We sell opener kits online for roof hatches, windows and hidden doors, and we want our own 12 V electric linear actuator, about 50,000 a year. It has to push or pull 1000 N at 10 mm/s over a 100 mm stroke, at 10 % duty, with peaks of 1500 N for a second or two when a seal sticks. The load is always along the rod. It must hold 1000 N with the power off. Customers have a reversing switch and a 12 V, 5 A supply, so it gets two wires and nothing else. It should stop by itself at both ends, even if someone keeps a finger on the switch.

It goes between our existing brackets: 6 mm clevis pins, fork jaws 22 mm apart. Closed, the pin centres can be at most 230 mm apart. Seen along the rod it has to fit in 55 by 100 mm, including the place where the cable comes out. Some sit outdoors or under a hot roof, so IP54 and up to 45 °C. Keep it under 1.1 kg without the cable.

Most returns in this trade are units that someone jammed or that arrived rattling. A jam with the switch held must not burn it out or pull it apart, and it has to survive an 80 cm drop in its carton. We assemble and test in house. Around us we have the usual suppliers: machining, stamping and sheet metal, plastics and rubber, castings of all kinds, forgings, powder metal, gears, extrusions, springs, wire and tube work, circuit boards, plating and painting, plus the normal catalogue houses.

**Design reasoning**

## What the loads ask

There are four load cases: 1000 N running either way, 1000 N held without power, 1500 N for seconds, and a jam with the switch held. The last sizes the metal parts. Pins at both ends keep side load off the rod.

Useful output is 1000 N × 10 mm/s = 10 W. The 5 A supply allows 60 W, so a sliding screw is affordable.

## Where the motor goes, and which screw

A 38 mm brushed motor is 75 mm long. The pin distance and the cross-section decide where it can lie.

| Choice | Result | Verdict |
|---|---|---|
| Motor in line with the screw | 205 + 75 = 280 mm between pins | over 230 |
| Motor across, with a worm | about 24 below the axis, 10 for the worm, 75 of motor: 109 mm | over 100 |
| Motor parallel, 36 mm above the screw | 205 mm between pins, 87 mm high | chosen |
| Ball screw | runs back under load, so it needs a brake | rejected |
| Trapezoidal screw, 6 mm lead | 10.3° lead angle, runs back when greased | rejected |
| Tr12x3, single start | 5.2° lead angle, holds at a friction above about 0.09 | chosen |

The closed length adds up from the rear pin: 30.5 mm to the gearbox's front face, 16 to the nut, 12 of nut flange and 146.5 of rod to the front pin.

## From motor to thrust

- Speed: 4200 rpm / 20.8 × 3 mm = 10.1 mm/s.
- Thrust: 0.075 N m × 20.8 × 0.85 × 2π × 0.42 / 0.003 m = about 1,170 N at 3.8 A.
- The 42 % assumes a greased thread with a friction of 0.12. At 0.15 it falls to 36 %, which gives barely 1,010 N. Grease is part of the rating.
- 1500 N takes about 4.9 A.
- Stalled at 14 A, the screw makes about 1,170 × 14 / 3.8 = 4.3 kN.

Three spur stages, 12:30 at module 0.5, then 12:30 and 12:40 at module 0.7, have centre distances of 10.5, 14.7 and 18.2 mm. These add up to 43.4 mm, so the two gear pins zigzag across the 36 mm span, with the wheels on two levels. In a stall the last mesh carries 4.9 N m / 14 mm = 350 N. On a 5.5 mm face that is roughly 300 MPa at the tooth root, which would strip plastic gears. Hardened sintered steel can take it, but the grade has yet to be chosen for that stress and a jam's blow.

## Carrying thrust to the two pins

Two 708A angular contact bearings sit back to back in the gearbox base, one for each direction. At rest each bears about 1.5 kN / 0.33 = 4.5 kN of thrust, barely more than a stall's 4.3. Pull lands on a 2 mm shoulder, push on a circlip.

The rear lug belongs to the gearbox cover, so a pull tries to lift the cover off. The two lower M3 screws sit beside the screw axis and take 44 % each: 0.66 kN at 1500 N and 1.9 kN in a stall. Prying may raise that to an estimated 2.7 kN against 2.9, even in class 8.8. Neither this margin nor the bearings' covers the running armature's blow: that has to be worked out, and may call for M4 screws. Push crosses the joint on metal ledges, which also fix the gasket's squeeze.

The acetal nut has about seven turns of thread: 1000 N / (7 × 49.5 mm²) = 2.9 MPa. It slides at 0.11 m/s, which acetal stands only greased and at low duty. Its flange follows the tube's bore and cannot turn. The 20 mm rod fits the 22 mm jaws and screws onto the nut. A spring pin locks it with its cross hole parallel to the lug's.

## Stopping at the ends

Sensing the current would drive into a stop each time. Two microswitches in the tube, pressed by a cam on the nut, do it with two wires. Both are normally closed and in series with the motor. A diode across each lets the rod back out, and a second diode shorts the motor to brake it.

The trip point strays by 1.2 mm and the motor coasts 0.2 mm, so the hard stops lie 3 mm beyond. At the rear the nut meets the bearing boss. In front it meets a collar pinned to the screw, so the plastic cap never takes thrust. A resettable fuse on the limit board holds 5 A, or 4.1 A at 45 °C.

## Keeping water out

An O-ring of 1.5 mm cord wipes the rod in a 1.2 mm gap. Sponge closes the cap joint and moulded rubber the tube and gearbox joints. Silicone rings seal the motor can, and nylon washers sit under the four screw heads whose clearance holes lead inside.

## Pieces and how they are made

At 50,000 a year, tools for casting, moulding and pressing are justified, and machining is kept for fits.

| Pieces | Material | Process and what it asks |
|---|---|---|
| Gearbox base, gearbox cover | zinc | die-cast with 1° of draft on the outer walls, seats and holes machined, painted |
| Motor end shields | zinc | die-cast, register and bearing seat turned |
| Guide tube | aluminium 6063-T6 | extruded: 2 mm wall, 3 at two flats for threads |
| Push rod | aluminium 6063-T6 | sawn drawn tube, ends machined, anodised |
| Rod plug | aluminium 6061-T6 | turned, pressed in |
| Lead screw | steel C45 | turned, with a groove where the thread ends |
| Motor pinion | steel C45 | turned, hobbed, hardened |
| Two cluster gears, output gear, stop collar | sintered steel | pressed axially; the collar is cross-drilled |
| Drive nut, front cap | acetal | moulded, working bores turned |
| Motor can | mild steel S235 | sawn tube, bored, keyway slotted |
| Brush holder | PA6-GF30 | moulded |
| Brush lid, motor gasket | card (vulcanised fibre) | die-cut |
| Brush terminals; springs | brass C260; stainless steel 304 | stamped; coiled |
| Switch strip | ABS V0 | moulded, pegs heat-staked |
| Gearbox and tube gaskets | NBR | moulded, as their webs are too narrow for a steel-rule die |
| Cap gasket | foam | laser-cut |
| Strain relief | TPE | moulded over the lead |
| Limit board | FR4 | etched and populated |

The mass limit settles tube and rod. In steel they would add some 260 g to an estimated 900 g.

Bought: the wound armature, magnets, brushes, bearings, microswitches, connectors, pins, circlip, O-rings and screws.

## Wires

The 4.6 mm lead leaves the gearbox cover at 45°. Lead and motor each plug into the limit board's harness by a keyed two-pole connector. Both connectors lie behind a fence that keeps them out of the gears. The harness enters the tube through a sleeved window in the base.

## Assembly and service

1. Build the motor, the screw with nut, collar and rod, and the switch strip with its board as bench units.
2. Fit gear pins, bearings and circlip to the base, then the screw, motor and switch strip.
3. Mate the connectors, fit and grease the gears, and close the cover with three screws.
4. Slide the tube over nut and strip, screw it on, fit the cap, and test both limits and the current.

Screws get threadlocker, and the lead ships bound by a tie. Three screws open the gearbox; one frees the cap and three the tube.

## Check against the brief

| Target | Verdict |
|---|---|
| 1000 N, 10 mm/s | calculated 1,170 N and 10.1 mm/s, but only 1,010 N at a thread friction of 0.15: to be tested |
| 1500 N peaks | to be tested: 5 A gives only 1,010 × 5 / 3.8 = 1,330 N at a thread friction of 0.15, and at 45 °C the fuse allows them only briefly. The grease must keep friction to 0.12, or the motor give more torque per ampere at the same speed |
| 100 mm stroke, stops itself | met at nominal; the trip point at each end can stray by 1.2 mm, which may leave 97.6 mm: unless the buyer takes that, the switches must sit further apart |
| Holds 1000 N unpowered | to be tested with vibration; very slippery grease could let it creep, so its friction must also stay above 0.09 |
| 12 V, 5 A, two wires | two wires met; 3.8 A rated fits the supply, but the peak takes 4.9 A, or 5.6 at a thread friction of 0.15, and starting draws up to 14 A for a moment: to be tested with the limiter described below |
| 10 % duty, 45 °C | to be tested: 36 W of heat, 3.6 W on average; the fuse holds 4.1 A against 3.8, but less as the actuator warms, so it needs a higher rating once the limiter is in |
| Pins at most 230 mm apart | met: 205 |
| 55 × 100 mm | met: 46 × 87, cable exit included |
| 6 mm pins, 22 mm jaws | met: 6.4 mm holes, 20 mm rod, 16 mm lug |
| Under 1.1 kg | estimated 900 g; to be weighed |
| IP54, 80 cm drop, no rattle | to be tested; the armature's 0.3 mm of end play may need a spring washer |
| Survives a jam | missed as drawn: on a supply that stops at 5 A, the fuse, which holds 5 A, need not open, and the stalled winding can burn out |

The jam is the weak spot. There is no clutch, so 4.3 kN lasts for the seconds until the fuse opens, which is also a crushing hazard. That nothing parts isn't shown, and the lug's root may yield locally. In a pushing jam the rod's end presses on the acetal at about 95 MPa and may dent it.

Before release the limit board, which as drawn has the fuse alone, needs an electronic limiter that holds the motor to 5 A either way, which gives 1,170 × 5 / 3.8 = 1.5 kN, and, after some three seconds above 4.4 A, halfway from the rated 3.8 A to the supply's 5, cuts it off until the switch is let go. That force can still crush a hand, so how the kit keeps hands clear has to be settled with the buyer. It also leaves the 1500 N peak no reserve, the limiter's room in the tube, clear of the passing nut, has yet to be shown, and a jam with the switch held, with the blow of the running armature, has to be tested before release too.

design.py (build123d, millimetres) builds the pieces and their assembly, and ends with product, the parts list, where each made piece names the folder of its shop programs. Part 1 of 3:

FILE: design.py
"""Parallel-drive DC linear actuator: 12 V, 1000 N, 10 mm/s, 100 mm stroke, 10 % duty.

Pieces are drawn in the actuator's frame: Z runs along the screw toward the rear lug, Y points to the motor, X across.
A size that ends in _Z is a station along the screw, measured from the gearbox's front face.
"""

import math

from build123d import *


# Travel
STROKE = 100  # from switch to switch
OVERRUN = 3  # from each switch to its hard stop: the trip point strays 1.2, and the shorted armature coasts 0.2
CLOSED = 205  # between the pins
EXTENDED = 18
PIN_HOLE = 6.4  # for 6 mm clevis pins
PIN_EDGE = 9
THRUST, PEAK_THRUST, SPEED = 1000, 1500, 10  # N, N, mm/s

# Drafts, and holes for ISO metric screws
DRAFT, CORE_DRAFT, PLASTIC_DRAFT = 1, 2, 0.6
STOCK = 0.3  # left on cast faces that are machined
LEAD_IN, CAST_FILLET = 0.3, 0.4
TUBE_LEAD_IN, TUBE_PLAY = 0.5, 0.1  # on all that enters the extruded tube; beside tabs and keel, with their draft, for its 0.3 of scatter
M3, M3_CLOSE, M3_CLEAR, M3_PITCH = 3, 3.2, 3.4, 0.5
M2_5, M2_5_CLEAR, M2_5_PITCH = 2.5, 3, 0.45
PAN_HEADS = {2.5: (5, 2.1), 3: (5.6, 2.4)}  # ISO 7045: across, high
SEALING_WASHER = (3.05, 5.6, 0.5)  # under the heads of screws whose clearance holes lead inside: bore, outside, thick

# Gearbox outline
MOTOR_Y = 36
MOTOR_AT = (0, MOTOR_Y)
BOX_R = 19.5
BOX_KNEE, BOX_BOTTOM, BOX_FOOT = -11, -22, 9.5  # where the chamfers start and end, and half the flat between them
BOX_CORNER = 1.2
BOX_WALL = 2.2
COVER_SCREWS = [(-16.5, -7.3), (16.5, -7.3), (0, MOTOR_Y + 16.5)]
COVER_SCREW_L, SCREW_BOSS_R = 18, 2.7

# Gearbox base
BASE_T = 5
FLOOR_Z = 2.5
LIP_W, LIP_H, LIP_PLAY = 1.1, 2.2, 0.2  # guides the cover on, and carries it
BOSS_R, BOSS_FLAT, BOSS_Z, PAD_Z = 12.8, 11.9, -13, 5.6  # bearing boss, its two flats and its two ends
BOSS_HOLE = 18
PIN_BOSS_R, RIB_W = 3.2, 1.6
FENCE, FENCE_W, FENCE_Z = [(8.4, 12.5), (8.4, 21), (12.2, 25), (12.2, 31)], 1.4, 10  # keeps wires and connectors out of the gears
BAY_AT, BAY_Z, BAY_RIB_L = (12.7, 14.5), 4.2, 7  # behind it two connectors lie on a rib, under a post of the cover
WINDOW_AT, WINDOW, WINDOW_ANGLE = (6.6, -14.4), (8.4, 3.6), 49  # the wires' way out of the tube, which passes one connector beside the other's two wires
LEAD_SLIT = 1.6  # the motor's plug goes through the pilot hole, and its leads slip sideways into their holes
TAB_ANGLE, TAB_W, TAB_L, TAB_T = 42, 10, 11, 3.1
TAB_ANGLES = (TAB_ANGLE, 180 - TAB_ANGLE)
GUSSET_L, GUSSET_H, GUSSET_W, GUSSET_ASIDE = 3, 1.5, 1.2, 3.6  # at each tab's lower edge
TUBE_SCREW_Z = -7.3
TUBE_SCREW_L = 6
KEEL_W, KEEL_L, KEEL_TAP = 6, 11, 4.8  # takes the screw under the tube
ANCHOR_X, ANCHOR_Y, ANCHOR_Z, ANCHOR_D, ANCHOR_L, ANCHOR_FIT = -4.8, -17.9, -4.5, 2, 3, 0.09  # a pad beside the keel takes the switch strip's peg
SEAM_GAP, SEAM_GASKET_T = 0.65, 0.8  # the gasket as squeezed and as moulded

# Gearbox cover
RIM_Z, BACK_Z = BASE_T + SEAM_GAP, 21.5
BACK_T, BACK_EDGE = 3, 0.6
LEDGE_R = 7  # beside each screw a ledge lands on the lip, so that screws and thrust bear on metal and the gasket keeps its squeeze
SIDE_LEDGE_L = 15  # along both side walls the lower ledges run on past the screw's axis, where the thrust crosses the joint
CEILING_Z = 17.1  # face of the pad under the lug, and of the ribs and pin bosses
NOTCH_W, NOTCH_Z = 6.2, 18.3
LUG_W, LUG_CHAMFER, LUG_L, LUG_ROOT_R = 16, 3, 18, 0.8
REAR_PIN_Z = BACK_Z + LUG_L - PIN_EDGE
NUT_POCKET = [(6.5, CEILING_Z), (6.3, 21.9), (5.2, 22.6), (5.1, 24.2)]  # radius and station

# Guide tube and its gasket
TUBE_R, TUBE_BOTTOM, TUBE_FOOT, TUBE_CORNER = 15, -21.5, 9.5, 1
TUBE_WALL, FLAT_WALL = 2, 3  # two flats in the bore give the tab screws their thread
TUBE_Z, TUBE_L = -2, 143
TUBE_END_Z = TUBE_Z - TUBE_L
TUBE_FLOOR = TUBE_BOTTOM + TUBE_WALL
TUBE_GASKET_T = 2.4  # as moulded
RAIL_X, RAIL_T, RAIL_PLAY = 7.3, 1, 0.15  # hold the switch strip down
AXIS_HEIGHT = PAN_HEADS[3][1] + SEALING_WASHER[2] - TUBE_BOTTOM  # it rests on the two screws under the tube

# Front cap
CAP_GAP, CAP_GASKET_T = 1.3, 2  # its black sponge gasket as squeezed and as cut; it pushes back with some 10 N, which one screw holds square
CAP_Z, CAP_L, CAP_PROUD, CAP_EDGE = TUBE_END_Z - CAP_GAP, 8.7, 0.2, 0.8
CAP_WALL, CAP_FRONT, CAP_BORE = 1.7, 3.8, 20.2
SLEEVE_R, SLEEVE_L, CAP_RIB_W, CAP_RIB_L, CAP_RIBS, RIB_PLAY = 11.8, 10, 1.4, 9, (-20, 10, 90, 170, 200), 0.05
TONGUE_W, TONGUE_T, TONGUE_L, TONGUE_WEB = 9, 3.8, SLEEVE_L, 1.6
CAP_SCREW_IN, INSERT_D, INSERT_L = 5.8, 4, 4  # a knurled brass insert takes the screw; the nut never reaches the cap
CORD_D = 1.5  # of all three O-rings
WIPER_GROOVE_D, WIPER_GROOVE_W, WIPER_LIP = 22.4, 2, 1.2

# Lead screw and nut: Tr12x3 to ISO 2904, right-handed
TR_D, TR_LEAD, TR_ROOT, TR_NUT_BORE, TR_NUT_D = 12, 3, 8.5, 9, 12.5
TR_FLAT, TR_ANGLE = 1.05, 30  # the floor of the groove
SCREW_CHAMFER = 1.5
SHOULDER_L, RUN_OUT_D, RUN_OUT_L = 2, 8.3, 4.5  # a full ring bears on the bearing, and the thread ends in a groove before it
STUB_D, STUB_L = 8, 10
STOP_D, STOP_BORE, STOP_L, STOP_PIN = 15.2, 8.1, 8, (3, 14, 0.6)  # a pinned collar on the screw's end is the front hard stop, and steadies that end in the rod
CENTRE_D = 3
JOURNAL_D, GEAR_SEAT_D, FLATS, SEAT_FIT = 8, 7.94, 6.5, 0.12
TAIL_D, TAIL_PITCH, TAIL_Z = 6, 1, 23.5
TAIL_RELIEF_D, TAIL_RELIEF_W = 4.6, 1.6
BEARING_708, BEARING_684 = (8, 12.5, 22, 7), (4, 5.6, 9, 4)  # bore, inner ring, outside, width
NARROW_FACE_D = 19.4  # bore of a 708's outer ring on its open side
SEAT_Z = -11
CIRCLIP_Z = SEAT_Z + 2 * BEARING_708[3]
CIRCLIP_T, CIRCLIP_GROOVE, CIRCLIP_SLOT = 1, 23, 1.1  # DIN 472, 22 x 1
CIRCLIP_LUG, CIRCLIP_B, CIRCLIP_HOLE, CIRCLIP_GAP = 4.2, 2.5, 2, 5.1
WASHER_BORE, WASHER_D, WASHER_T = 6.4, 12, 1.6  # ISO 7089 M6
LOCK_NUT_AF, LOCK_NUT_HEX, LOCK_NUT_H, LOCK_NUT_CROWN = 10, 5.2, 7, (9.4, 8)  # ISO 7040 M6

# Drive nut
NUT_Z = BOSS_Z - OVERRUN  # its rear face when closed
NUT_L, NUT_PLAY, NUT_BOTTOM = 12, 0.15, -10.4
SPIGOT_D, SPIGOT_PITCH, SPIGOT_L = 17, 1, 12  # M17x1; in a stall its 8.5 engaged turns bear 14 MPa in shear, and its neck, which passes on half the pull, 30 MPa
SPIGOT_RUN_OUT, ROD_MOUTH = 2, (17.5, 2.8)  # the rod's counterbore passes over the end of the thread
NUT_MOUTHS = (13, 1.8), (11, 0.9)  # countersinks, across and deep; the front one leaves a face for the stop collar
NUT_HUB_R, NUT_RIM, NUT_SPOKE, NUT_SPOKES = 8, 2.2, 1.6, (-38, *TAB_ANGLES, 90, 200)
GREASE_GROOVES, GREASE_W, GREASE_DEPTH = (-2.8, -6.2), 1.6, 0.8
SKIRT_X, SKIRT_ROOT, SKIRT_BOTTOM = 7.6, 6.9, -16.7  # a skirt on each flank keys it at the plungers' height, within 0.25 at full torque
CAM_AT, CAM_FLAT, CAM_X, CAM_ANGLE = -7.6, 1.2, -5.35, 32  # its crest takes a plunger 0.85 past tripping: 0.35 with all play and scatter against it, flush with all in favour
ROD_PIN, ROD_PIN_R, ROD_PIN_BOSS = (2, 16, 0.2), 9.7, 4.6  # driven through the flange into a slot in the rod's end, it locks and clocks the rod

# Push rod
ROD_D, ROD_EDGE, ROD_SINK = 20, 0.8, 8
ROD_SLOT_W, ROD_SLOT_L = ROD_PIN[0] + 0.1, ROD_PIN[1] - NUT_L + 1.2
ROD_BORE, ROD_SEAT = 15.6, SPIGOT_D - SPIGOT_PITCH  # as drawn, and as bored at both ends
ROD_TAP, ROD_SEAT_L = 14, 18
ROD_L = CLOSED + PIN_EDGE - REAR_PIN_Z + NUT_Z - NUT_L
PLUG_L, PLUG_FIT, PLUG_LEAD = ROD_SEAT_L, 0.05, 0.15

# Gears: module, pinion, wheel; 20.8 : 1 in all
STAGES = [(0.5, 12, 30), (0.7, 12, 30), (0.7, 12, 40)]
SHIFT, BACKLASH, PRESSURE_ANGLE = 0.3, 0.06, 20  # the pinions gain the shift that the wheels lose; backlash a gear
CENTRES = [module * (pinion + wheel) / 2 for module, pinion, wheel in STAGES]
SECOND_PIN_ANGLE = 105
GEAR_PIN_D, GEAR_PIN_L, GEAR_PIN_Z, GEAR_PIN_SEAT, GEAR_BORE = 3, 18, 1.3, 2.98, 3.03
PIN_SOCKET_D, PIN_SOCKET_Z, REAM_DRILL, REAM_ROOM = 3.03, 19.7, 2.8, 0.6
SHIM_D, SHIM_T = 6, 0.5
CLUSTER_Z, CLUSTER_L, WHEEL_W, FIRST_PINION_W, CLUSTER_HUB = 6.2, 10.2, 4, 5, 6.4
OUTPUT_Z, OUTPUT_W, OUTPUT_HUB = 10.7, 5.5, 12
RECESS_D, RECESS_DEPTH = 14, 1.3
WASHER_Z = OUTPUT_Z + OUTPUT_W - RECESS_DEPTH
PINION_Z, PINION_W, PINION_BORE = 10.7, 5, 3.153

# Motor: a 13 mm pilot, two M3 holes 25 apart and a 3.17 mm shaft end
MOTOR_D, MOTOR_L, MOTOR_GASKET_T, SHIELD_T, RING_GAP = 38, 75, 1, 3, 1.2
CAN_D = 38.1  # 1.5 inch tube
CAN_BORE, REGISTER_D, REGISTER_L, REGISTER_WALL, REGISTER_PLAY = 33.1, 35.5, 4, 2, 0.04  # the can's wall carries the magnets' flux
BRUSH_ROOM_D = 34.1  # the can is bored out round the brush gear, as deep as its keyway
KEYWAY_W, KEYWAY_R, KEYWAY_L, KEY_PLAY = 3, 18.1, 11, 0.4  # one key on the brush holder sets the field square to the brushes, and one way round
CAN_Z = -MOTOR_GASKET_T - SHIELD_T - RING_GAP
CAN_L = MOTOR_L - MOTOR_GASKET_T - 2 * (SHIELD_T + RING_GAP)
PILOT_D, PILOT_L, PILOT_PLAY, SHAFT_HOLE = 13, 3.4, 0.04, 6.5
SHIELD_EDGE = 0.8
BEARING_SINK, SEAT_684 = 2, 8.995  # of each motor bearing into its boss; its seat is 9 K7
MOUNT_R, MOUNT_ANGLE, MOUNT_SCREW_L = 12.5, 60, 10
BOLT_R, BOLT_L, BOLT_BOSS_D, BOLT_BOSS_L = 14.2, 70, 5.2, 7.5
HOLDER_SCREW_R, HOLDER_SCREW_ANGLE, HOLDER_SCREW_L = 11, 130, 12
LEAD_HOLES, LEAD_HOLE_D = [(-12.4, 4.6), (12.4, 4.6)], 3
MAGNET_BORE, MAGNET_ARC, MAGNET_L, GLUE_LINE = 25, 130, 40, 0.05
SHAFT_D, NOSE_D, COLLAR_D, END_PLAY = 4, 3.17, 5.4, 0.3
CORE_D, CORE_Z, CORE_L, SLOTS = 24.2, -25, 36, 7
SLOT_R, SLOT_MOUTH, TOOTH_W, COIL_HEAD = (5, 10.8), 1.6, 2.8, 6.5
COMMUTATOR_D, COMMUTATOR_Z, COMMUTATOR_L, SLIT, COMMUTATOR_LEAD = 9, -7, 10.5, 0.4, 1.2

# Brush gear
LID_Z, LID_T, LID_D, LID_HOLE = -MOTOR_GASKET_T - SHIELD_T - REGISTER_L, 0.5, 33, 11
HOLDER_D, HOLDER_T, HOLDER_WALL, SLEEVE_D = 33.6, 1.5, 1.4, 5.6
GATE_FLAT = 0.6  # in the holder's rim, so that the gate's vestige clears the can
BRUSH_W, BRUSH_H, BRUSH_BACK, BRUSH_PLAY = 4, 5, 9.8, 0.2
HOLD_BACK_X, HOLD_BACK_W, HOLD_BACK = 7.5, 1, 0.8  # a wire through notches in box and brush holds it back so far while the armature goes in
HOLDER_DEPTH = BRUSH_H + BRUSH_PLAY
BRUSH_Z = LID_Z - LID_T - HOLDER_DEPTH / 2
SPRING_D, SPRING_WIRE, SPRING_COILS, SPRING_FREE = 3.4, 0.3, 5, 7
TERMINAL_X, TERMINAL_T, TERMINAL_H, TERMINAL_Y, TERMINAL_EYE, TERMINAL_GAP = 13.1, 0.46, 4.8, (-2, 6.1), 1.1, 1.2
SPRING_L = TERMINAL_X - BRUSH_BACK

# Limit switches: V4 size, 20 x 10 x 6.4
SWITCH_L, SWITCH_H, SWITCH_T, SWITCH_BELOW = 19.8, 10.2, 6.4, 2.9
SWITCH_PITCH, SWITCH_HOLE = 9.5, 2.35
PLUNGER_X, PLUNGER_D, PLUNGER_FREE, PLUNGER_TRIP = -2.5, 2, 9.2, 8.4  # heights above the holes
PLUNGER_TRAVEL = PLUNGER_FREE - SWITCH_H + SWITCH_BELOW  # until it is flush
SWITCH_PINS, SWITCH_PIN = (-8, 0.8, 8), (0.5, 1.8, 1.2)  # common, open, closed; thick, long as cropped, wide
SWITCH_X = SWITCH_H / 2 - SWITCH_BELOW  # its holes, so that the case lies mid-channel
TRIP_LEAD = (PLUNGER_TRIP - SWITCH_X + CAM_X) / math.tan(math.radians(CAM_ANGLE)) + 0.35 * PLUNGER_D  # from the plunger to the cam's flat, as the contact opens
REAR_SWITCH_Z = NUT_Z + CAM_AT + CAM_FLAT / 2 + TRIP_LEAD + PLUNGER_X
FRONT_SWITCH_Z = NUT_Z + CAM_AT - CAM_FLAT / 2 - TRIP_LEAD - PLUNGER_X - STROKE
STRIP_W, STRIP_T, STRIP_PLAY, STRIP_NOSE = 15.8, 1.2, 0.3, 2  # pegged to the base, and free to grow forward with heat
PEG_D, PEG_HEAD = 2.25, (1.7, 1.3, 0.5)  # heat-staked over the switches: the head's radii and height
TROUGH_X, TROUGH_W, TROUGH_H, TROUGH_Z = (2.6, 5.4), 1.2, 5.6, (-95, -105)
SWITCH_Y = TUBE_FLOOR + STRIP_T + SWITCH_T / 2

# Limit board, measured from the middle of the rear switch
BOARD_X, BOARD_H, BOARD_T, BOARD_CORNER = (-58.5, 16.5), 6.3, 0.8, 0.5
WIRE_PADS_X, WIRE_PADS_Y = (12, 14.7), 1.6  # motor in the upper row, supply in the lower; live, then return
LINK_PADS_X = (-30.2, -56.6, -19.6)  # to the front switch's common, open and closed pin
DIODES_X, FUSE_X = (-14.2, -25, -44, -51.6), -35  # two diodes let the rod off the switches, two brake the motor
WIRE_HOLE, PIN_DRILL = 1.2, 1.4
CHEEK_L, CHEEK_W, CHEEK_H, CHEEK_PLAY = 3, 1, 1.6, 0.1  # two cheeks on the strip hold its free end clear of the nut's skirt

# Lead and strain relief
LEAD_D, WIRE_D, STRAND_D = 4.6, 1.4, 0.9
WINDOW_SLEEVE, LEAD_SLEEVE = (6, 7, 5), (1.5, 3.5, 7)  # line the holes that wires pass: bore, outside, length
CONNECTOR_W, CONNECTOR_T, CONTACT_PITCH, CONTACT_D = 6, 3, 2, 1
SOCKET_L, PLUG_BODY_L, PLUG_NOSE = 7, 4, (4.4, 1.8, 3)
RELIEF_ANGLE, RELIEF_LEAN, RELIEF_Z = 45, 13, 11
RELIEF_D, RELIEF_TIP_D, RELIEF_L = 8.2, 7.8, 12.5
RELIEF_SLOTS, RELIEF_SLOT_W, RELIEF_SLOT_DEPTH, RELIEF_SPINE = (3.4, 6.4, 9.4), 1.2, 0.8, 2
FLANGE_Z, FLANGE_W, FLANGE_R = (3, 16.3), 11, 21.8
NECK_W, NECK_SQUEEZE, HEEL_R = 8.2, 0.15, 15
TIE_BUNDLE, TIE_W, TIE_T, TIE_HEAD = 14, 2.5, 1, (5, 4.7, 3.6)
TIE_AT, TIE_TURN = (-158, 54, TIE_BUNDLE / 2 + TIE_T), -74

UP = (Align.CENTER, Align.CENTER, Align.MIN)
DOWN = (Align.CENTER, Align.CENTER, Align.MAX)


def slope(angle):
    return math.tan(math.radians(angle))


def polar(radius, angle, centre=(0, 0)):
    return centre[0] + radius * math.cos(math.radians(angle)), centre[1] + radius * math.sin(math.radians(angle))


def bearing_to(start, end):
    return math.degrees(math.atan2(end[1] - start[1], end[0] - start[0]))


def opposite(radius, angle, centre=(0, 0)):
    return [polar(radius, angle, centre), polar(radius, angle + 180, centre)]


def level(z):
    return Plane.XY.offset(z)


def radial(angle, radius, z, centre=(0, 0)):
    """A plane that faces away from an axis, with its x along the screw."""
    return Plane((*polar(radius, angle, centre), z), x_dir=(0, 0, 1), z_dir=(*polar(1, angle), 0))


SECOND_PIN = polar(CENTRES[2], SECOND_PIN_ANGLE)
SPAN = math.dist(SECOND_PIN, MOTOR_AT)
FIRST_PIN = polar(CENTRES[1], bearing_to(SECOND_PIN, MOTOR_AT) - math.degrees(math.acos((CENTRES[1] ** 2 + SPAN**2 - CENTRES[0] ** 2) / (2 * CENTRES[1] * SPAN))), SECOND_PIN)
GEAR_PINS = [FIRST_PIN, SECOND_PIN]
MOTOR_SCREWS = opposite(MOUNT_R, MOUNT_ANGLE, MOTOR_AT)
MOTOR_LEADS = [(x, MOTOR_Y + y) for x, y in LEAD_HOLES]
BOLTS = opposite(BOLT_R, 90)
HOLDER_SCREWS = opposite(HOLDER_SCREW_R, HOLDER_SCREW_ANGLE)
TAB_SEAT = TUBE_R + TAB_T + TUBE_SCREW_Z * slope(DRAFT)
KEEL_Y = TUBE_FLOOR + TUBE_PLAY
FLANK_ANGLE = bearing_to((0, 0), (TUBE_FOOT, TUBE_BOTTOM)) + math.degrees(math.acos(TUBE_R / math.hypot(TUBE_FOOT, TUBE_BOTTOM)))


# Outlines that several pieces share


def flank_x(y, inset=0):
    """Half the tube's width at a height on its flanks."""
    across, up = polar(1, FLANK_ANGLE)
    return (TUBE_R - inset - y * up) / across


def tube_outline(inset=0, bottom=None, corner=TUBE_CORNER):
    radius, bottom = TUBE_R - inset, bottom or TUBE_BOTTOM + inset
    x, y = polar(radius, FLANK_ANGLE)
    with BuildSketch(mode=Mode.PRIVATE) as outline:
        with BuildLine():
            ThreePointArc((x, y), (0, radius), (-x, y))
            Polyline((-x, y), (-flank_x(bottom, inset), bottom), (flank_x(bottom, inset), bottom), (x, y))
        make_face()
        fillet(outline.vertices().group_by(Axis.Y)[0], corner)
    return outline.sketch_local


def beyond_flats(distance):
    """What the bore's two flats take from a round outline."""
    with BuildSketch(mode=Mode.PRIVATE) as flats:
        with Locations(*[Location(polar(distance + FLAT_WALL / 2, angle), angle) for angle in TAB_ANGLES]):
            Rectangle(FLAT_WALL, TUBE_R)
    return flats.sketch_local


def bore_outline(inset=0, bottom=None, corner=0.4):
    with BuildSketch(mode=Mode.PRIVATE) as outline:
        add(tube_outline(TUBE_WALL + inset, bottom, corner))
        add(beyond_flats(TUBE_R - FLAT_WALL - inset), mode=Mode.SUBTRACT)
    return outline.sketch_local


def gearbox_outline(inset=0):
    chamfer_angle = bearing_to((BOX_FOOT, BOX_BOTTOM), (BOX_R, BOX_KNEE))
    radius, bottom = BOX_R - inset, BOX_BOTTOM + inset
    knee, foot = BOX_KNEE + inset * slope(45 - chamfer_angle / 2), BOX_FOOT - inset * slope(chamfer_angle / 2)
    with BuildSketch(mode=Mode.PRIVATE) as outline:
        with BuildLine():
            ThreePointArc((radius, MOTOR_Y), (0, MOTOR_Y + radius), (-radius, MOTOR_Y))
            Polyline((-radius, MOTOR_Y), (-radius, knee), (-foot, bottom), (foot, bottom), (radius, knee), (radius, MOTOR_Y))
        make_face()
        fillet(outline.vertices().filter_by_position(Axis.Y, bottom, 0), BOX_CORNER)
    return outline.sketch_local


def gear_outline(module, teeth, shift):
    pitch = module * teeth / 2
    base, tip, root = pitch * math.cos(math.radians(PRESSURE_ANGLE)), pitch + module * (1 + shift), pitch - module * (1.25 - shift)
    thick = module * (math.pi / 2 + 2 * shift * slope(PRESSURE_ANGLE)) - BACKLASH

    def half_tooth(radius):
        roll = math.acos(min(base / radius, 1))
        return math.degrees(thick / (2 * pitch) + slope(PRESSURE_ANGLE) - math.radians(PRESSURE_ANGLE) - math.tan(roll) + roll)

    foot = max(base, root + module / 4)
    flank = (foot, (foot + tip) / 2, tip)
    heel = half_tooth(foot) + math.degrees(module / 8 / root)
    with BuildLine(mode=Mode.PRIVATE) as tooth:
        for side in (-1, 1):
            Line(polar(root, side * heel), polar(foot, side * half_tooth(foot)))
            ThreePointArc(*[polar(radius, side * half_tooth(radius)) for radius in flank])
        ThreePointArc(*[polar(tip, side * half_tooth(tip)) for side in (-1, 0, 1)])
        ThreePointArc(polar(root, heel), polar(root, 180 / teeth), polar(root, 360 / teeth - heel))
    with BuildSketch(mode=Mode.PRIVATE) as outline:
        with BuildLine(), PolarLocations(0, teeth):
            add(tooth.line.edges())
        make_face()
    return outline.sketch_local


def pinion_outline(stage):
    return gear_outline(STAGES[stage][0], STAGES[stage][1], SHIFT)


def wheel_outline(stage):
    return gear_outline(STAGES[stage][0], STAGES[stage][2], -SHIFT)


def turned(*corners):
    """A half section of radii and heights, ready to revolve about Z."""
    with BuildSketch(Plane.XZ, mode=Mode.PRIVATE) as section:
        with BuildLine():
            Polyline(*corners, close=True)
        make_face()
    return section.sketch.faces()


def post(radius, height, draft=CORE_DRAFT):
    """Radii and height of a drafted boss or core pin, from its size at the tip."""
    return radius + height * slope(draft), radius, height


def thread_groove(floor_r, open_r, z):
    """One turn of the trapezoidal groove, from the +X side at height z."""
    flare = abs(open_r - floor_r) * slope(TR_ANGLE / 2)
    with BuildPart(mode=Mode.PRIVATE) as groove:
        with BuildLine() as path:
            Helix(TR_LEAD, TR_LEAD, floor_r, center=(0, 0, z))
        section = turned((floor_r, z - TR_FLAT / 2), (open_r, z - TR_FLAT / 2 - flare), (open_r, z + TR_FLAT / 2 + flare), (floor_r, z + TR_FLAT / 2))
        sweep(section, path.line, is_frenet=True)
    return groove.part


# Gearbox


def drafted_stub(outline, length):
    """A boss on the base's front face, with a lead-in for the tube."""
    with BuildPart(mode=Mode.PRIVATE) as stub:
        extrude(outline, length, dir=(0, 0, -1), taper=DRAFT)
        chamfer(stub.faces().sort_by(Axis.Z)[0].edges(), TUBE_LEAD_IN)
    return stub.part


def base_casting():
    bore, top = BEARING_708[2] / 2 - STOCK, BASE_T + LIP_H
    with BuildPart() as base:
        with BuildSketch(level(BASE_T)):
            add(gearbox_outline())
        extrude(amount=-BASE_T, taper=DRAFT)
        with BuildSketch(level(BASE_T)):  # lip
            add(gearbox_outline(BOX_WALL + LIP_PLAY))
        extrude(amount=LIP_H, taper=CORE_DRAFT)
        with BuildSketch(level(top)):  # well
            add(gearbox_outline(BOX_WALL + LIP_PLAY + LIP_W))
        extrude(amount=FLOOR_Z - top, taper=CORE_DRAFT, mode=Mode.SUBTRACT)
        with BuildSketch(level(BASE_T)):  # the lip gives way to the cover's bosses and to the strain relief
            with Locations(*COVER_SCREWS):
                Circle(SCREW_BOSS_R + 0.3)
            with Locations(Location(polar(BOX_R - BOX_WALL, RELIEF_ANGLE, MOTOR_AT), RELIEF_ANGLE)):
                Rectangle(4 * BOX_WALL, FLANGE_W + 1)
        extrude(amount=LIP_H, mode=Mode.SUBTRACT)
        with Locations(level(FLOOR_Z)):
            Cone(*post(BOSS_R, PAD_Z - FLOOR_Z), align=UP)
            with Locations(*GEAR_PINS):
                Cone(*post(PIN_BOSS_R, PAD_Z - FLOOR_Z), align=UP)
            with Locations(*COVER_SCREWS):
                Cone(*post(SCREW_BOSS_R, BASE_T - FLOOR_Z), align=UP)
        with BuildSketch(level(FLOOR_Z)):  # ribs from the bearing boss to the rim and to the pins
            for start, end in [((0, 0), spot) for spot in (*COVER_SCREWS[:2], SECOND_PIN, (0, BOX_BOTTOM + BOX_WALL))] + [(SECOND_PIN, FIRST_PIN)]:
                with Locations(Location(start, bearing_to(start, end))):
                    Rectangle(math.dist(start, end), RIB_W, align=(Align.MIN, Align.CENTER))
        extrude(amount=BASE_T - FLOOR_Z - 0.3)
        with BuildLine(mode=Mode.PRIVATE) as fence:
            FilletPolyline(*FENCE, radius=3)
        with BuildSketch(level(FLOOR_Z)):
            SlotArc(fence.wire(), FENCE_W)
        extrude(amount=FENCE_Z - FLOOR_Z, dir=(0, 0, 1), taper=1.5 * DRAFT)
        with BuildSketch(level(FLOOR_Z)):  # rib under the connectors
            with Locations(BAY_AT):
                SlotOverall(BAY_RIB_L, RIB_W, rotation=90)
        extrude(amount=BAY_Z - FLOOR_Z, taper=CORE_DRAFT)
        fillet(base.faces().filter_by(Plane.XY).filter_by_position(Axis.Z, FLOOR_Z - 0.1, FLOOR_Z + 0.1).edges(), CAST_FILLET)
        with BuildSketch(mode=Mode.PRIVATE) as boss:
            Circle(BOSS_R)
        with BuildSketch(mode=Mode.PRIVATE) as keel:
            with Locations((0, KEEL_Y)):
                RectangleRounded(KEEL_W, -TUBE_FLOOR / 2, 0.8, align=(Align.CENTER, Align.MIN))
        add(drafted_stub(boss.sketch, -BOSS_Z))
        with BuildSketch(level(TUBE_Z)):  # the boss's flats end in ledges, on which the tube stops with its gasket squeezed
            add(beyond_flats(BOSS_FLAT))
        extrude(amount=BOSS_Z - TUBE_Z, taper=-DRAFT, mode=Mode.SUBTRACT)
        add(drafted_stub(keel.sketch, KEEL_L))
        with BuildSketch():  # pad for the strip's peg
            with Locations((ANCHOR_X - ANCHOR_D, ANCHOR_Y)):
                RectangleRounded(-ANCHOR_X, -TUBE_FLOOR / 2 - 1, 0.6, align=Align.MIN)
        extrude(amount=ANCHOR_Z - 1.5 * ANCHOR_D, taper=DRAFT)
        for angle, side in zip(TAB_ANGLES, (-1, 1)):
            inner = TUBE_R + TUBE_PLAY
            with BuildSketch():
                with Locations(Location(polar(inner, angle), angle)):
                    RectangleRounded(TAB_T - TUBE_PLAY, TAB_W, 0.6, align=(Align.MIN, Align.CENTER))
            extrude(amount=-TAB_L, taper=DRAFT)
            with BuildSketch(Plane((*polar(inner, angle), -TAB_L), x_dir=(*polar(1, angle), 0), z_dir=(*polar(1, angle + 90), 0))):  # lead-in
                Polygon((0, 0), (0, -3 * TUBE_LEAD_IN), (1.5 * TUBE_LEAD_IN, 0), align=None)
            extrude(amount=TAB_W / 2, both=True, mode=Mode.SUBTRACT)
            with BuildSketch(Plane((*polar(TAB_SEAT, angle), 0), x_dir=(*polar(1, angle), 0), z_dir=(*polar(1, angle + 90), 0)).offset(side * GUSSET_ASIDE)):
                Polygon((0, 0), (GUSSET_H, 0), (0, GUSSET_L), align=None)
            extrude(amount=GUSSET_W / 2, both=True)
        seat_foot = bore - (PAD_Z - SEAT_Z) * slope(1.5 * DRAFT)
        revolve(turned((0, PAD_Z), (bore, PAD_Z), (seat_foot, SEAT_Z + STOCK), (BOSS_HOLE / 2 + 0.15, SEAT_Z + STOCK), (BOSS_HOLE / 2, BOSS_Z), (0, BOSS_Z)), Axis.Z, mode=Mode.SUBTRACT)
        for spots, d in (([MOTOR_AT], PILOT_D - 2 * STOCK - 0.2), (MOTOR_LEADS, LEAD_HOLE_D), (MOTOR_SCREWS, M3_CLEAR)):
            with Locations(*spots):
                Cone(d / 2, d / 2 + BASE_T * slope(2 * CORE_DRAFT), BASE_T, align=UP, mode=Mode.SUBTRACT)
        with BuildSketch():
            with Locations(WINDOW_AT):
                SlotOverall(*WINDOW, rotation=WINDOW_ANGLE)
            for spot in MOTOR_LEADS:
                with Locations(Location(spot, bearing_to(spot, MOTOR_AT))):
                    Rectangle(math.dist(spot, MOTOR_AT) - PILOT_D / 4, LEAD_SLIT, align=(Align.MIN, Align.CENTER))
        extrude(amount=BASE_T, taper=-2 * CORE_DRAFT, mode=Mode.SUBTRACT)
    return base.part


def make_gearbox_base():
    with BuildPart() as base:
        add(base_casting())
        seat = BEARING_708[2] / 2
        revolve(turned((0, SEAT_Z), (seat, SEAT_Z), (seat, PAD_Z - LEAD_IN), (seat + LEAD_IN, PAD_Z), (0, PAD_Z)), Axis.Z, mode=Mode.SUBTRACT)
        with Locations(level(CIRCLIP_Z)):
            Cylinder(CIRCLIP_GROOVE / 2, CIRCLIP_SLOT, align=UP, mode=Mode.SUBTRACT)
        with Locations(MOTOR_AT):
            Cylinder(PILOT_D / 2, FLOOR_Z, align=UP, mode=Mode.SUBTRACT)
        with Locations(level(PAD_Z)), Locations(*GEAR_PINS):
            CounterSinkHole(GEAR_PIN_SEAT / 2, GEAR_PIN_D / 2 + LEAD_IN, PAD_Z, 90)
        with Locations(*COVER_SCREWS):  # M3
            Cylinder(M3 / 2, BASE_T, align=UP, mode=Mode.SUBTRACT)
        for angle in TAB_ANGLES:  # on through the boss, which gives the screw's tip room
            with Locations(radial(angle, BOSS_HOLE / 2, TUBE_SCREW_Z)):
                Cylinder(M3_CLOSE / 2, BOX_R - BOSS_HOLE / 2, align=UP, mode=Mode.SUBTRACT)
        with Locations(radial(-90, -TUBE_FLOOR, TUBE_SCREW_Z)):  # M3
            Cylinder(M3 / 2, KEEL_TAP, align=DOWN, mode=Mode.SUBTRACT)
            Cylinder((M3 - M3_PITCH) / 2, KEEL_TAP + 2 * M3_PITCH, align=DOWN, mode=Mode.SUBTRACT)
        with Locations(radial(-90, -ANCHOR_Y, ANCHOR_Z, (ANCHOR_X, 0))):
            Cylinder(ANCHOR_D / 2, ANCHOR_L + 0.5, align=DOWN, mode=Mode.SUBTRACT)
    return base.part


def cover_shell():
    with BuildPart(mode=Mode.PRIVATE) as shell:
        with BuildSketch(level(RIM_Z)):
            add(gearbox_outline())
        extrude(amount=BACK_Z - RIM_Z, taper=DRAFT)
        fillet(shell.faces().sort_by(Axis.Z)[-1].edges(), BACK_EDGE)
    return shell.part


def neck_outline(grow=0):
    """The cover's notch for the strain relief, seen from outside: open to the rim, round at its end."""
    half = NECK_W / 2 + grow
    mouth = half + (RELIEF_Z - RIM_Z) * slope(2 * CORE_DRAFT)
    with BuildSketch(mode=Mode.PRIVATE) as outline:
        with BuildLine():
            ThreePointArc((RELIEF_Z, -half), (RELIEF_Z + half, 0), (RELIEF_Z, half))
            Polyline((RELIEF_Z, half), (RIM_Z, mouth), (RIM_Z, -mouth), (RELIEF_Z, -half))
        make_face()
    return outline.sketch_local


def cover_casting():
    inner_z = BACK_Z - BACK_T
    with BuildPart(mode=Mode.PRIVATE) as ledges:
        with Locations(level(BASE_T + LIP_H)), Locations(*COVER_SCREWS):
            Cone(LEDGE_R, LEDGE_R + (inner_z - BASE_T - LIP_H) * slope(1.6 * DRAFT), inner_z - BASE_T - LIP_H, align=UP)
        with BuildSketch(level(BASE_T + LIP_H)):
            Rectangle(2 * BOX_R, SIDE_LEDGE_L)
        extrude(amount=inner_z - BASE_T - LIP_H, taper=-1.6 * DRAFT)
        with BuildSketch(level(BASE_T + LIP_H)):
            add(gearbox_outline(BOX_WALL + LIP_PLAY + LIP_W))
        extrude(amount=BACK_Z - BASE_T - LIP_H, taper=1.6 * DRAFT, mode=Mode.SUBTRACT)
    with BuildPart(mode=Mode.PRIVATE) as room:
        with BuildSketch(level(RIM_Z)):
            add(gearbox_outline(BOX_WALL))
        extrude(amount=inner_z - RIM_Z, taper=1.6 * DRAFT)
        fillet(room.faces().sort_by(Axis.Z)[-1].edges(), 0.6)
        add(ledges.part, mode=Mode.SUBTRACT)
        with Locations(level(RIM_Z)), Locations(*COVER_SCREWS):
            Cone(SCREW_BOSS_R, SCREW_BOSS_R + (inner_z - RIM_Z) * slope(1.6 * DRAFT), inner_z - RIM_Z, align=UP, mode=Mode.SUBTRACT)
        with BuildSketch(level(CEILING_Z)):  # pads under the screws, the lug and the pins, tied by ribs
            with Locations((0, BOX_BOTTOM)):  # the lug's pad spans from wall to wall, and takes in the lower screws
                Rectangle(2 * BOX_R, SECOND_PIN[1] - BOX_BOTTOM, align=(Align.CENTER, Align.MIN))
            with Locations(COVER_SCREWS[2]):
                Circle(NOTCH_W / 2 + 1.6)
            with Locations(*GEAR_PINS):
                Circle(PIN_BOSS_R)
            for start, end in ((SECOND_PIN, FIRST_PIN), (FIRST_PIN, COVER_SCREWS[2])):
                with Locations(Location(start, bearing_to(start, end))):
                    Rectangle(math.dist(start, end), RIB_W, align=(Align.MIN, Align.CENTER))
        extrude(amount=BACK_T, mode=Mode.SUBTRACT)
        pad = room.faces().filter_by(Plane.XY).filter_by_position(Axis.Z, CEILING_Z - 0.1, CEILING_Z + 0.1)
        fillet(pad.edges().filter_by_position(Axis.Y, BOX_BOTTOM, SECOND_PIN[1] - CAST_FILLET), CAST_FILLET)
        foot = BAY_Z + 2 * CONNECTOR_T + 0.1
        with Locations((*BAY_AT, foot)):  # post that keeps the connectors down
            Cone(RIB_W, RIB_W + (inner_z - foot) * slope(CORE_DRAFT), inner_z - foot, align=UP, mode=Mode.SUBTRACT)
    with BuildPart() as cover:
        add(cover_shell())
        add(room.part, mode=Mode.SUBTRACT)
        with BuildSketch(level(BACK_Z)) as lug:
            root = LUG_W + LUG_L * slope(DRAFT)
            Rectangle(root, root)
            chamfer(lug.vertices(), LUG_CHAMFER)
        extrude(amount=LUG_L, taper=DRAFT)
        back = cover.faces().filter_by(Plane.XY).filter_by_position(Axis.Z, BACK_Z - 0.1, BACK_Z + 0.1)[0]
        fillet(back.inner_wires()[0].edges(), LUG_ROOT_R)
        fillet(cover.faces().sort_by(Axis.Z)[-1].edges(), CAST_FILLET)
        revolve(turned((0, CEILING_Z), *NUT_POCKET, (0, NUT_POCKET[-1][1])), Axis.Z, mode=Mode.SUBTRACT)
        for spot, angle in zip(COVER_SCREWS, (180, 0, 90)):  # notches for the screw heads
            with BuildSketch(level(BACK_Z)):
                with Locations(Location(polar(NOTCH_W / 2, angle, spot), angle)):
                    SlotCenterToCenter(NOTCH_W, NOTCH_W + 2 * (BACK_Z - NOTCH_Z) * slope(CORE_DRAFT))
            extrude(amount=NOTCH_Z - BACK_Z, taper=CORE_DRAFT, mode=Mode.SUBTRACT)
        with BuildSketch(radial(RELIEF_ANGLE, HEEL_R, 0, MOTOR_AT)):
            add(neck_outline())
        extrude(amount=FLANGE_R - HEEL_R, mode=Mode.SUBTRACT)
    return cover.part


def make_gearbox_cover():
    with BuildPart() as cover:
        add(cover_casting())
        with Locations(*COVER_SCREWS):
            Cylinder(M3_CLEAR / 2, BACK_Z, align=UP, mode=Mode.SUBTRACT)
        with Locations(Plane((0, 0, CEILING_Z), x_dir=(1, 0, 0), z_dir=(0, 0, -1))), Locations(*[(x, -y) for x, y in GEAR_PINS]):
            CounterSinkHole(PIN_SOCKET_D / 2, PIN_SOCKET_D / 2 + LEAD_IN, PIN_SOCKET_Z - CEILING_Z, 90)
        with Locations(level(CEILING_Z)), Locations(*GEAR_PINS):
            Cylinder(REAM_DRILL / 2, PIN_SOCKET_Z + REAM_ROOM - CEILING_Z, align=UP, mode=Mode.SUBTRACT)
        with Locations(radial(0, 0, REAR_PIN_Z)):
            Cylinder(PIN_HOLE / 2, 2 * LUG_W, mode=Mode.SUBTRACT)
    return cover.part


def make_gearbox_gasket():
    with BuildPart() as gasket:
        with BuildSketch():
            add(gearbox_outline())
            add(gearbox_outline(BOX_WALL), mode=Mode.SUBTRACT)
            with Locations(*COVER_SCREWS):
                Circle(SCREW_BOSS_R)
                Circle(M3_CLEAR / 2, mode=Mode.SUBTRACT)
        extrude(amount=SEAM_GASKET_T)
    return gasket.part


def make_motor_pinion():
    with BuildPart() as pinion:
        extrude(pinion_outline(0), PINION_W)
        bore = PINION_BORE / 2
        revolve(turned((0, 0), (bore + LEAD_IN, 0), (bore, LEAD_IN), (bore, PINION_W), (0, PINION_W)), Axis.Z, mode=Mode.SUBTRACT)
    return pinion.part


def cluster(stage, pinion_w, bore):
    """The wheel of one stage, on top of the next stage's pinion."""
    with BuildPart() as gear:
        extrude(pinion_outline(stage + 1), pinion_w)
        with BuildSketch(level(pinion_w)):
            add(wheel_outline(stage))
        extrude(amount=WHEEL_W)
        if pinion_w + WHEEL_W < CLUSTER_L - SHIM_T:  # hub that runs against the shim
            with BuildSketch(level(pinion_w + WHEEL_W)):
                Circle(CLUSTER_HUB / 2 + 0.2)
            extrude(amount=CLUSTER_L - pinion_w - WHEEL_W, taper=10)
        Cylinder(bore / 2, CLUSTER_L, align=UP, mode=Mode.SUBTRACT)
    return gear.part


def make_first_cluster(bore=GEAR_BORE):
    return cluster(0, FIRST_PINION_W, bore)


def make_second_cluster(bore=GEAR_BORE):
    return cluster(1, CLUSTER_L - WHEEL_W, bore)


def keyed_bore():
    with BuildSketch(mode=Mode.PRIVATE) as bore:
        Circle((GEAR_SEAT_D + SEAT_FIT) / 2)
        Rectangle(2 * GEAR_SEAT_D, FLATS + SEAT_FIT, mode=Mode.INTERSECT)
        fillet([corner for corner in bore.vertices() if abs(corner.Y) > FLATS / 2], 0.5)
    return bore.sketch_local


def make_output_gear():
    hub_l = OUTPUT_Z - CIRCLIP_Z
    with BuildPart() as gear:
        Cylinder(OUTPUT_HUB / 2, hub_l, align=UP)  # bears on the bearing's inner ring
        with BuildSketch(level(hub_l)):
            add(wheel_outline(2))
        extrude(amount=OUTPUT_W)
        fillet(gear.faces().filter_by(GeomType.CYLINDER).sort_by(Axis.Z)[0].edges().sort_by(Axis.Z)[-1], 0.5)
        with BuildSketch(level(hub_l + OUTPUT_W)):  # recess for the washer
            Circle(RECESS_D / 2)
        extrude(amount=-RECESS_DEPTH, taper=10, mode=Mode.SUBTRACT)
        extrude(keyed_bore(), hub_l + OUTPUT_W, mode=Mode.SUBTRACT)
    return gear.part


# Screw, nut, rod and tube

FLATS_Z, TAIL_ROOT_Z = CIRCLIP_Z - 0.5, WASHER_Z - 0.6
STOP_Z = NUT_Z - NUT_L - SPIGOT_L - STROKE - OVERRUN  # the thread's front end
SCREW_END_Z, RUN_OUT_Z = STOP_Z - STUB_L, SEAT_Z - SHOULDER_L - RUN_OUT_L
STOP_PIN_Z = STOP_Z - STOP_L / 2
GROOVE_Z = STOP_Z - TR_LEAD  # the groove passes the +X side here, and at each lead from here


def make_lead_screw():
    major, end, stub, neck = TR_D / 2, TR_D / 2 - SCREW_CHAMFER, STUB_D / 2, RUN_OUT_D / 2
    with BuildPart() as screw:
        revolve(turned((0, STOP_Z), (end, STOP_Z), (major, STOP_Z + SCREW_CHAMFER), (major, RUN_OUT_Z), (0, RUN_OUT_Z)), Axis.Z)
        with Locations(*[(0, 0, k * TR_LEAD) for k in range(math.ceil((RUN_OUT_Z - GROOVE_Z) / TR_LEAD) + 1)]):
            add(thread_groove(TR_ROOT / 2, major + 0.5, GROOVE_Z), mode=Mode.SUBTRACT)
        revolve(turned((0, SCREW_END_Z + CENTRE_D / 2 / slope(30)), (CENTRE_D / 2, SCREW_END_Z), (stub - 0.5, SCREW_END_Z), (stub, SCREW_END_Z + 0.5), (stub, STOP_Z), (0, STOP_Z)), Axis.Z)
        with Locations(radial(90, 0, STOP_PIN_Z)):
            Cylinder(STOP_PIN[0] / 2, 2 * STUB_D, mode=Mode.SUBTRACT)
        revolve(turned((0, RUN_OUT_Z), (neck, RUN_OUT_Z), (neck, SEAT_Z - SHOULDER_L), (major, SEAT_Z - SHOULDER_L), (major, SEAT_Z - LEAD_IN), (major - LEAD_IN, SEAT_Z), (0, SEAT_Z)), Axis.Z)
        journal, seat, tail, relief = JOURNAL_D / 2, GEAR_SEAT_D / 2, TAIL_D / 2, TAIL_RELIEF_D / 2
        revolve(turned((0, SEAT_Z), (journal, SEAT_Z), (journal, FLATS_Z), (seat, CIRCLIP_Z), (seat, TAIL_ROOT_Z - LEAD_IN), (seat - LEAD_IN, TAIL_ROOT_Z), (relief, TAIL_ROOT_Z),
                       (relief, TAIL_ROOT_Z + TAIL_RELIEF_W), (tail, TAIL_ROOT_Z + TAIL_RELIEF_W), (tail, TAIL_Z - 0.7), (tail - 0.7, TAIL_Z), (0, TAIL_Z)), Axis.Z)  # ends in M6
        with Locations(*[(0, side * (FLATS + JOURNAL_D) / 2, FLATS_Z) for side in (-1, 1)]):
            Box(JOURNAL_D, JOURNAL_D, TAIL_ROOT_Z - FLATS_Z, align=UP, mode=Mode.SUBTRACT)
    return screw.part


def stop_collar_blank():
    return make_ring(STOP_BORE, STOP_D, STOP_L)


def make_stop_collar():
    with BuildPart() as collar:
        add(stop_collar_blank())
        with Locations(radial(90, 0, STOP_L / 2)):
            Cylinder(STOP_PIN[0] / 2, 2 * STOP_D, mode=Mode.SUBTRACT)
    return collar.part


def nut_outline():
    with BuildSketch(mode=Mode.PRIVATE) as tunnel:  # passes over the switches and their board
        Polygon((-SKIRT_X, NUT_BOTTOM), (-SKIRT_X, SKIRT_BOTTOM), (SKIRT_X, SKIRT_BOTTOM), (SKIRT_ROOT, NUT_BOTTOM), align=None)
        fillet(tunnel.vertices().group_by(Axis.Y)[-1], 0.5)
    with BuildSketch(mode=Mode.PRIVATE) as outline:
        add(bore_outline(NUT_PLAY, SKIRT_BOTTOM, 0.5))
        add(tunnel.sketch_local, mode=Mode.SUBTRACT)
    return outline.sketch_local


def nut_lead_in():
    """What a chamfer takes from the flange's front edge."""
    length = TUBE_LEAD_IN / slope(20)
    with BuildPart(mode=Mode.PRIVATE) as waste:
        with Locations(level(-NUT_L)):
            Cylinder(-TUBE_BOTTOM, length, align=UP)
        with BuildSketch(level(length - NUT_L)):
            add(bore_outline(NUT_PLAY, TUBE_BOTTOM, 1))
        extrude(amount=-length, taper=20, mode=Mode.SUBTRACT)
    return waste.part


def grease_grooves(reach=0):
    """Two grooves over the top of the nut that run out on its flanks."""
    floor = TUBE_R - TUBE_WALL - NUT_PLAY - GREASE_DEPTH
    with BuildPart(mode=Mode.PRIVATE) as grooves:
        for z in GREASE_GROOVES:
            with BuildSketch(level(z)):
                with Locations((0, NUT_BOTTOM)):
                    Rectangle(2 * TUBE_R, TUBE_R - NUT_BOTTOM + reach, align=(Align.CENTER, Align.MIN))
                with Locations((0, -TUBE_R / 2)):
                    SlotCenterToCenter(TUBE_R, 2 * floor, rotation=90, mode=Mode.SUBTRACT)
            extrude(amount=GREASE_W / 2, both=True)
    return grooves.part


def nut_moulding():
    ramp = (CAM_X + SKIRT_X + 0.1) / slope(CAM_ANGLE)
    with BuildPart() as nut:
        for amount in (-CAM_AT, -NUT_L - CAM_AT):  # the mould parts at the cam's crest
            with BuildSketch(level(CAM_AT)):
                add(nut_outline())
            extrude(amount=amount, taper=PLASTIC_DRAFT)
        with BuildSketch(Plane.XZ.offset(-SKIRT_BOTTOM - 0.2)):  # cam
            with BuildLine():
                Polyline(*[(x, CAM_AT + side * z) for side in (-1, 1) for x, z in ((-SKIRT_X - 0.5, CAM_FLAT / 2 + ramp), (-SKIRT_X - 0.1, CAM_FLAT / 2 + ramp), (CAM_X, CAM_FLAT / 2))[::side]], close=True)
            make_face()
        extrude(amount=SKIRT_BOTTOM - NUT_BOTTOM - 0.5)
        add(nut_lead_in(), mode=Mode.SUBTRACT)
        with Locations(level(-NUT_L)):
            Cone(SPIGOT_D / 2 + 0.05, SPIGOT_D / 2 + 0.05 + SPIGOT_L * slope(PLASTIC_DRAFT), SPIGOT_L, align=DOWN)
        with BuildSketch():  # cored from the rear
            add(bore_outline(NUT_PLAY + NUT_RIM, NUT_BOTTOM - 0.8, 0.3))
            Circle(NUT_HUB_R, mode=Mode.SUBTRACT)
            Rectangle(TUBE_R, ROD_PIN_BOSS, align=(Align.MIN, Align.CENTER), mode=Mode.SUBTRACT)
            for angle in NUT_SPOKES:
                Rectangle(TUBE_R, NUT_SPOKE, rotation=angle, align=(Align.MIN, Align.CENTER), mode=Mode.SUBTRACT)
        extrude(amount=CAM_AT, taper=PLASTIC_DRAFT, mode=Mode.SUBTRACT)
        add(grease_grooves(), mode=Mode.SUBTRACT)
        with Locations((ROD_PIN_R, 0)):
            Cylinder(ROD_PIN[0] / 2, NUT_L, align=DOWN, mode=Mode.SUBTRACT)
        bore, end, (rear, front) = TR_NUT_BORE / 2 - 0.05, -NUT_L - SPIGOT_L, NUT_MOUTHS
        revolve(turned((0, 0), (rear[0] / 2, 0), (bore, -rear[1]), (bore + (end - CAM_AT) * slope(PLASTIC_DRAFT), CAM_AT), (bore, end + front[1]), (front[0] / 2, end), (0, end)), Axis.Z, mode=Mode.SUBTRACT)
    return nut.part


NUT_GROOVE_Z = (GROOVE_Z - NUT_Z + TR_LEAD / 2) % TR_LEAD - TR_LEAD * math.ceil((NUT_L + SPIGOT_L) / TR_LEAD + 1)


def make_drive_nut():
    end, spigot = -NUT_L - SPIGOT_L, SPIGOT_D / 2
    with BuildPart() as nut:
        add(nut_moulding())
        revolve(turned((SPIGOT_D, -NUT_L), (spigot, -NUT_L), (spigot, end + 0.7), (spigot - 0.7, end), (SPIGOT_D, end)), Axis.Z, mode=Mode.SUBTRACT)
        Cylinder(TR_NUT_BORE / 2, -end, align=DOWN, mode=Mode.SUBTRACT)
        with Locations(*[(0, 0, k * TR_LEAD) for k in range(math.ceil(-NUT_GROOVE_Z / TR_LEAD))]):
            add(thread_groove(TR_NUT_D / 2, TR_NUT_BORE / 2 - 0.5, NUT_GROOVE_Z), mode=Mode.SUBTRACT)
    return nut.part


def make_push_rod():
    outer, bore, seat, mouth = ROD_D / 2, ROD_BORE / 2, ROD_SEAT / 2, ROD_MOUTH[0] / 2
    with BuildPart() as rod:
        revolve(turned((SPIGOT_D / 2, SPIGOT_D / 2 - mouth - ROD_MOUTH[1]), (mouth, -ROD_MOUTH[1]), (mouth, -LEAD_IN / 2), (mouth + LEAD_IN / 2, 0), (outer - LEAD_IN, 0), (outer, -LEAD_IN), (outer, ROD_EDGE - ROD_L), (outer - ROD_EDGE, -ROD_L), (seat + LEAD_IN, -ROD_L), (seat, LEAD_IN - ROD_L),
                       (seat, ROD_SEAT_L - ROD_L), (bore, ROD_SEAT_L - ROD_L), (bore, -ROD_SEAT_L), (seat, -ROD_SEAT_L), (seat, -ROD_TAP), (SPIGOT_D / 2, -ROD_TAP)), Axis.Z)  # M17x1 at the rear
        with Locations(*[radial(angle, outer, PIN_EDGE - ROD_L) for angle in (0, 180)]):  # parallel to the lug's hole
            CounterSinkHole(PIN_HOLE / 2, ROD_SINK / 2, outer, 90)
        with BuildSketch(radial(0, outer, 0)):  # slot for the rod pin, in line with that hole
            SlotOverall(2 * ROD_SLOT_L, ROD_SLOT_W)
        extrude(amount=bore - outer, mode=Mode.SUBTRACT)
    return rod.part

def make_rod_plug():
    radius = (ROD_SEAT + PLUG_FIT) / 2
    with BuildPart() as plug:
        revolve(turned((0, 0), (radius, 0), (radius, PLUG_L - 1), (radius - PLUG_LEAD, PLUG_L), (0, PLUG_L)), Axis.Z)
        with Locations(radial(0, 0, PIN_EDGE)):
            Cylinder(PIN_HOLE / 2, 2 * ROD_D, mode=Mode.SUBTRACT)
    return plug.part


def tube_section():
    with BuildSketch(mode=Mode.PRIVATE) as section:
        add(tube_outline())
        add(bore_outline(), mode=Mode.SUBTRACT)
        with Locations(*[(side * (RAIL_X + RAIL_T), TUBE_FLOOR + STRIP_T + RAIL_PLAY + RAIL_T / 2) for side in (-1, 1)]):
            RectangleRounded(2 * RAIL_T, RAIL_T, 0.4)
    return section.sketch_local


def make_guide_tube():
    with BuildPart() as tube:
        extrude(tube_section(), TUBE_L, dir=(0, 0, -1))
        with Locations(*[radial(angle, TUBE_R, TUBE_SCREW_Z - TUBE_Z) for angle in TAB_ANGLES]):  # M3
            Cylinder(M3 / 2, 4 * TUBE_WALL, mode=Mode.SUBTRACT)
        with Locations(*[radial(-90, -TUBE_BOTTOM, z) for z in (TUBE_SCREW_Z - TUBE_Z, CAP_Z + CAP_SCREW_IN - TUBE_Z)]):
            Cylinder(M3_CLOSE / 2, 4 * TUBE_WALL, mode=Mode.SUBTRACT)
    return tube.part


def tube_end_gasket(thickness):
    with BuildPart() as gasket:
        with BuildSketch():
            add(tube_outline())
            add(tube_outline(TUBE_WALL, corner=0.4), mode=Mode.SUBTRACT)
        extrude(amount=-thickness)
    return gasket.part


def make_tube_gasket():
    return tube_end_gasket(TUBE_GASKET_T)


def make_cap_gasket():
    return tube_end_gasket(CAP_GASKET_T)


def cap_moulding():
    floor = CAP_FRONT - CAP_L
    with BuildPart() as cap:
        extrude(tube_outline(-CAP_PROUD), CAP_L, dir=(0, 0, -1), taper=DRAFT)
        fillet(cap.faces().sort_by(Axis.Z)[0].edges(), CAP_EDGE)
        with BuildSketch():  # cored from behind
            add(tube_outline(CAP_WALL - CAP_PROUD))
        extrude(amount=floor, taper=DRAFT, mode=Mode.SUBTRACT)
        with Locations(level(floor)):
            Cone(SLEEVE_R, SLEEVE_R - (SLEEVE_L - floor) * slope(PLASTIC_DRAFT), SLEEVE_L - floor, align=UP)
        with BuildSketch(level(floor)):  # ribs that centre it in the tube
            for angle in CAP_RIBS:
                with Locations(Location(polar(TUBE_R - TUBE_WALL - floor * slope(PLASTIC_DRAFT) - RIB_PLAY, angle), angle)):
                    RectangleRounded(TUBE_WALL, CAP_RIB_W, 0.5, align=(Align.MAX, Align.CENTER))
        extrude(amount=CAP_RIB_L - floor, taper=PLASTIC_DRAFT)
        tube = TUBE_R - TUBE_WALL
        revolve(turned((tube - 1.5 * TUBE_LEAD_IN, CAP_RIB_L), (tube + 0.1, CAP_RIB_L - 4 * TUBE_LEAD_IN), (tube + 0.1, CAP_RIB_L)), Axis.Z, mode=Mode.SUBTRACT)  # their lead-in
        with BuildSketch(level(floor)):  # tongue for the screw, on two webs
            with Locations((0, TUBE_FLOOR + floor * slope(PLASTIC_DRAFT))):
                RectangleRounded(TONGUE_W, -TUBE_FLOOR - SLEEVE_R + 2, 0.5, align=(Align.CENTER, Align.MIN))
        extrude(amount=TONGUE_L - floor, taper=PLASTIC_DRAFT)
        with BuildSketch(level(TONGUE_L)):
            with Locations((0, TUBE_FLOOR + TONGUE_T)):
                RectangleRounded(TONGUE_W - 2 * TONGUE_WEB, -TUBE_FLOOR - TONGUE_T - SLEEVE_R - 0.05, 0.5, align=(Align.CENTER, Align.MIN))
        extrude(amount=floor - TONGUE_L, taper=PLASTIC_DRAFT, mode=Mode.SUBTRACT)
        chamfer(cap.edges().filter_by(Axis.X).group_by(Axis.Z)[-1].sort_by(Axis.Y)[0], 0.6 * TUBE_LEAD_IN)
        with Locations(level(SLEEVE_L)):
            Cone(CAP_BORE / 2 - 0.1 - (CAP_L + SLEEVE_L) * slope(PLASTIC_DRAFT), CAP_BORE / 2 - 0.1, CAP_L + SLEEVE_L, align=DOWN, mode=Mode.SUBTRACT)
    return cap.part


def make_front_cap():
    bore, groove, lip = CAP_BORE / 2, WIPER_GROOVE_D / 2, WIPER_LIP - CAP_L
    with BuildPart() as cap:
        add(cap_moulding())
        revolve(turned((0, -CAP_L), (bore + LEAD_IN, -CAP_L), (bore, LEAD_IN - CAP_L), (bore, lip), (groove, lip), (groove, lip + WIPER_GROOVE_W), (bore, lip + WIPER_GROOVE_W), (bore, SLEEVE_L), (0, SLEEVE_L)), Axis.Z, mode=Mode.SUBTRACT)
        with Locations(radial(-90, -TUBE_FLOOR, CAP_SCREW_IN)):
            Cylinder(INSERT_D / 2, 2 * TONGUE_T + 1, mode=Mode.SUBTRACT)
    return cap.part


# Motor. A shield's origin is the middle of its outer face, with its boss toward +Z.

SHIELD_END = -SHIELD_T - REGISTER_L
MOTOR_BEARING_END = BEARING_SINK - BEARING_684[3]


def shield_blank(stock, flange_stock, boss_stock, edge):
    """Flange, register, boss and bearing seat, with stock and draft where the lathe follows."""
    rim, register, boss, seat = MOTOR_D / 2 + flange_stock, (REGISTER_D - REGISTER_PLAY) / 2 + stock, PILOT_D / 2 + boss_stock, BEARING_684[2] / 2 - stock
    well, lean = REGISTER_D / 2 - REGISTER_WALL, slope(CORE_DRAFT)
    with BuildPart(mode=Mode.PRIVATE) as shield:
        revolve(turned((0, PILOT_L), (boss - 0.5, PILOT_L), (boss - 0.1, PILOT_L - 0.4), (boss, 0), (rim - edge - 0.1, 0), (rim - SHIELD_T * lean / 2, -edge - 0.1), (rim, -SHIELD_T), (register + REGISTER_L * lean / 2, -SHIELD_T), (register, SHIELD_END),
                       (well, SHIELD_END), (well - REGISTER_L * lean * 1.5, -SHIELD_T), (seat + 0.5, -SHIELD_T), (seat, 0.5 - SHIELD_T), (seat - BEARING_684[3] * lean * 1.5, BEARING_SINK - stock),
                       (SHAFT_HOLE / 2, BEARING_SINK - stock), (SHAFT_HOLE / 2 - 0.1, BEARING_SINK + 0.4), (0, BEARING_SINK + 0.4)), Axis.Z)
        fillet(shield.edges().filter_by(GeomType.CIRCLE).filter_by_position(Axis.Z, -0.01, 0.01).sort_by(SortBy.RADIUS)[0], CAST_FILLET)
    return shield.part


def well_corners(shield):
    return shield.faces().filter_by(Plane.XY).filter_by_position(Axis.Z, -SHIELD_T - 0.1, 0.1 - SHIELD_T).sort_by(SortBy.AREA)[-1].outer_wire().edges()


def shield_cuts():
    """What the lathe takes off either shield: the register for the can and the seat of the 684 bearing."""
    register, seat = (REGISTER_D - REGISTER_PLAY) / 2, SEAT_684 / 2
    outside = turned((MOTOR_D, -SHIELD_T), (register, -SHIELD_T), (register, SHIELD_END + 0.2), (register - 0.2, SHIELD_END), (MOTOR_D, SHIELD_END))
    inside = turned((0, BEARING_SINK), (seat, BEARING_SINK), (seat, LEAD_IN - SHIELD_T), (seat + LEAD_IN, -SHIELD_T), (0, -SHIELD_T))
    return outside, inside
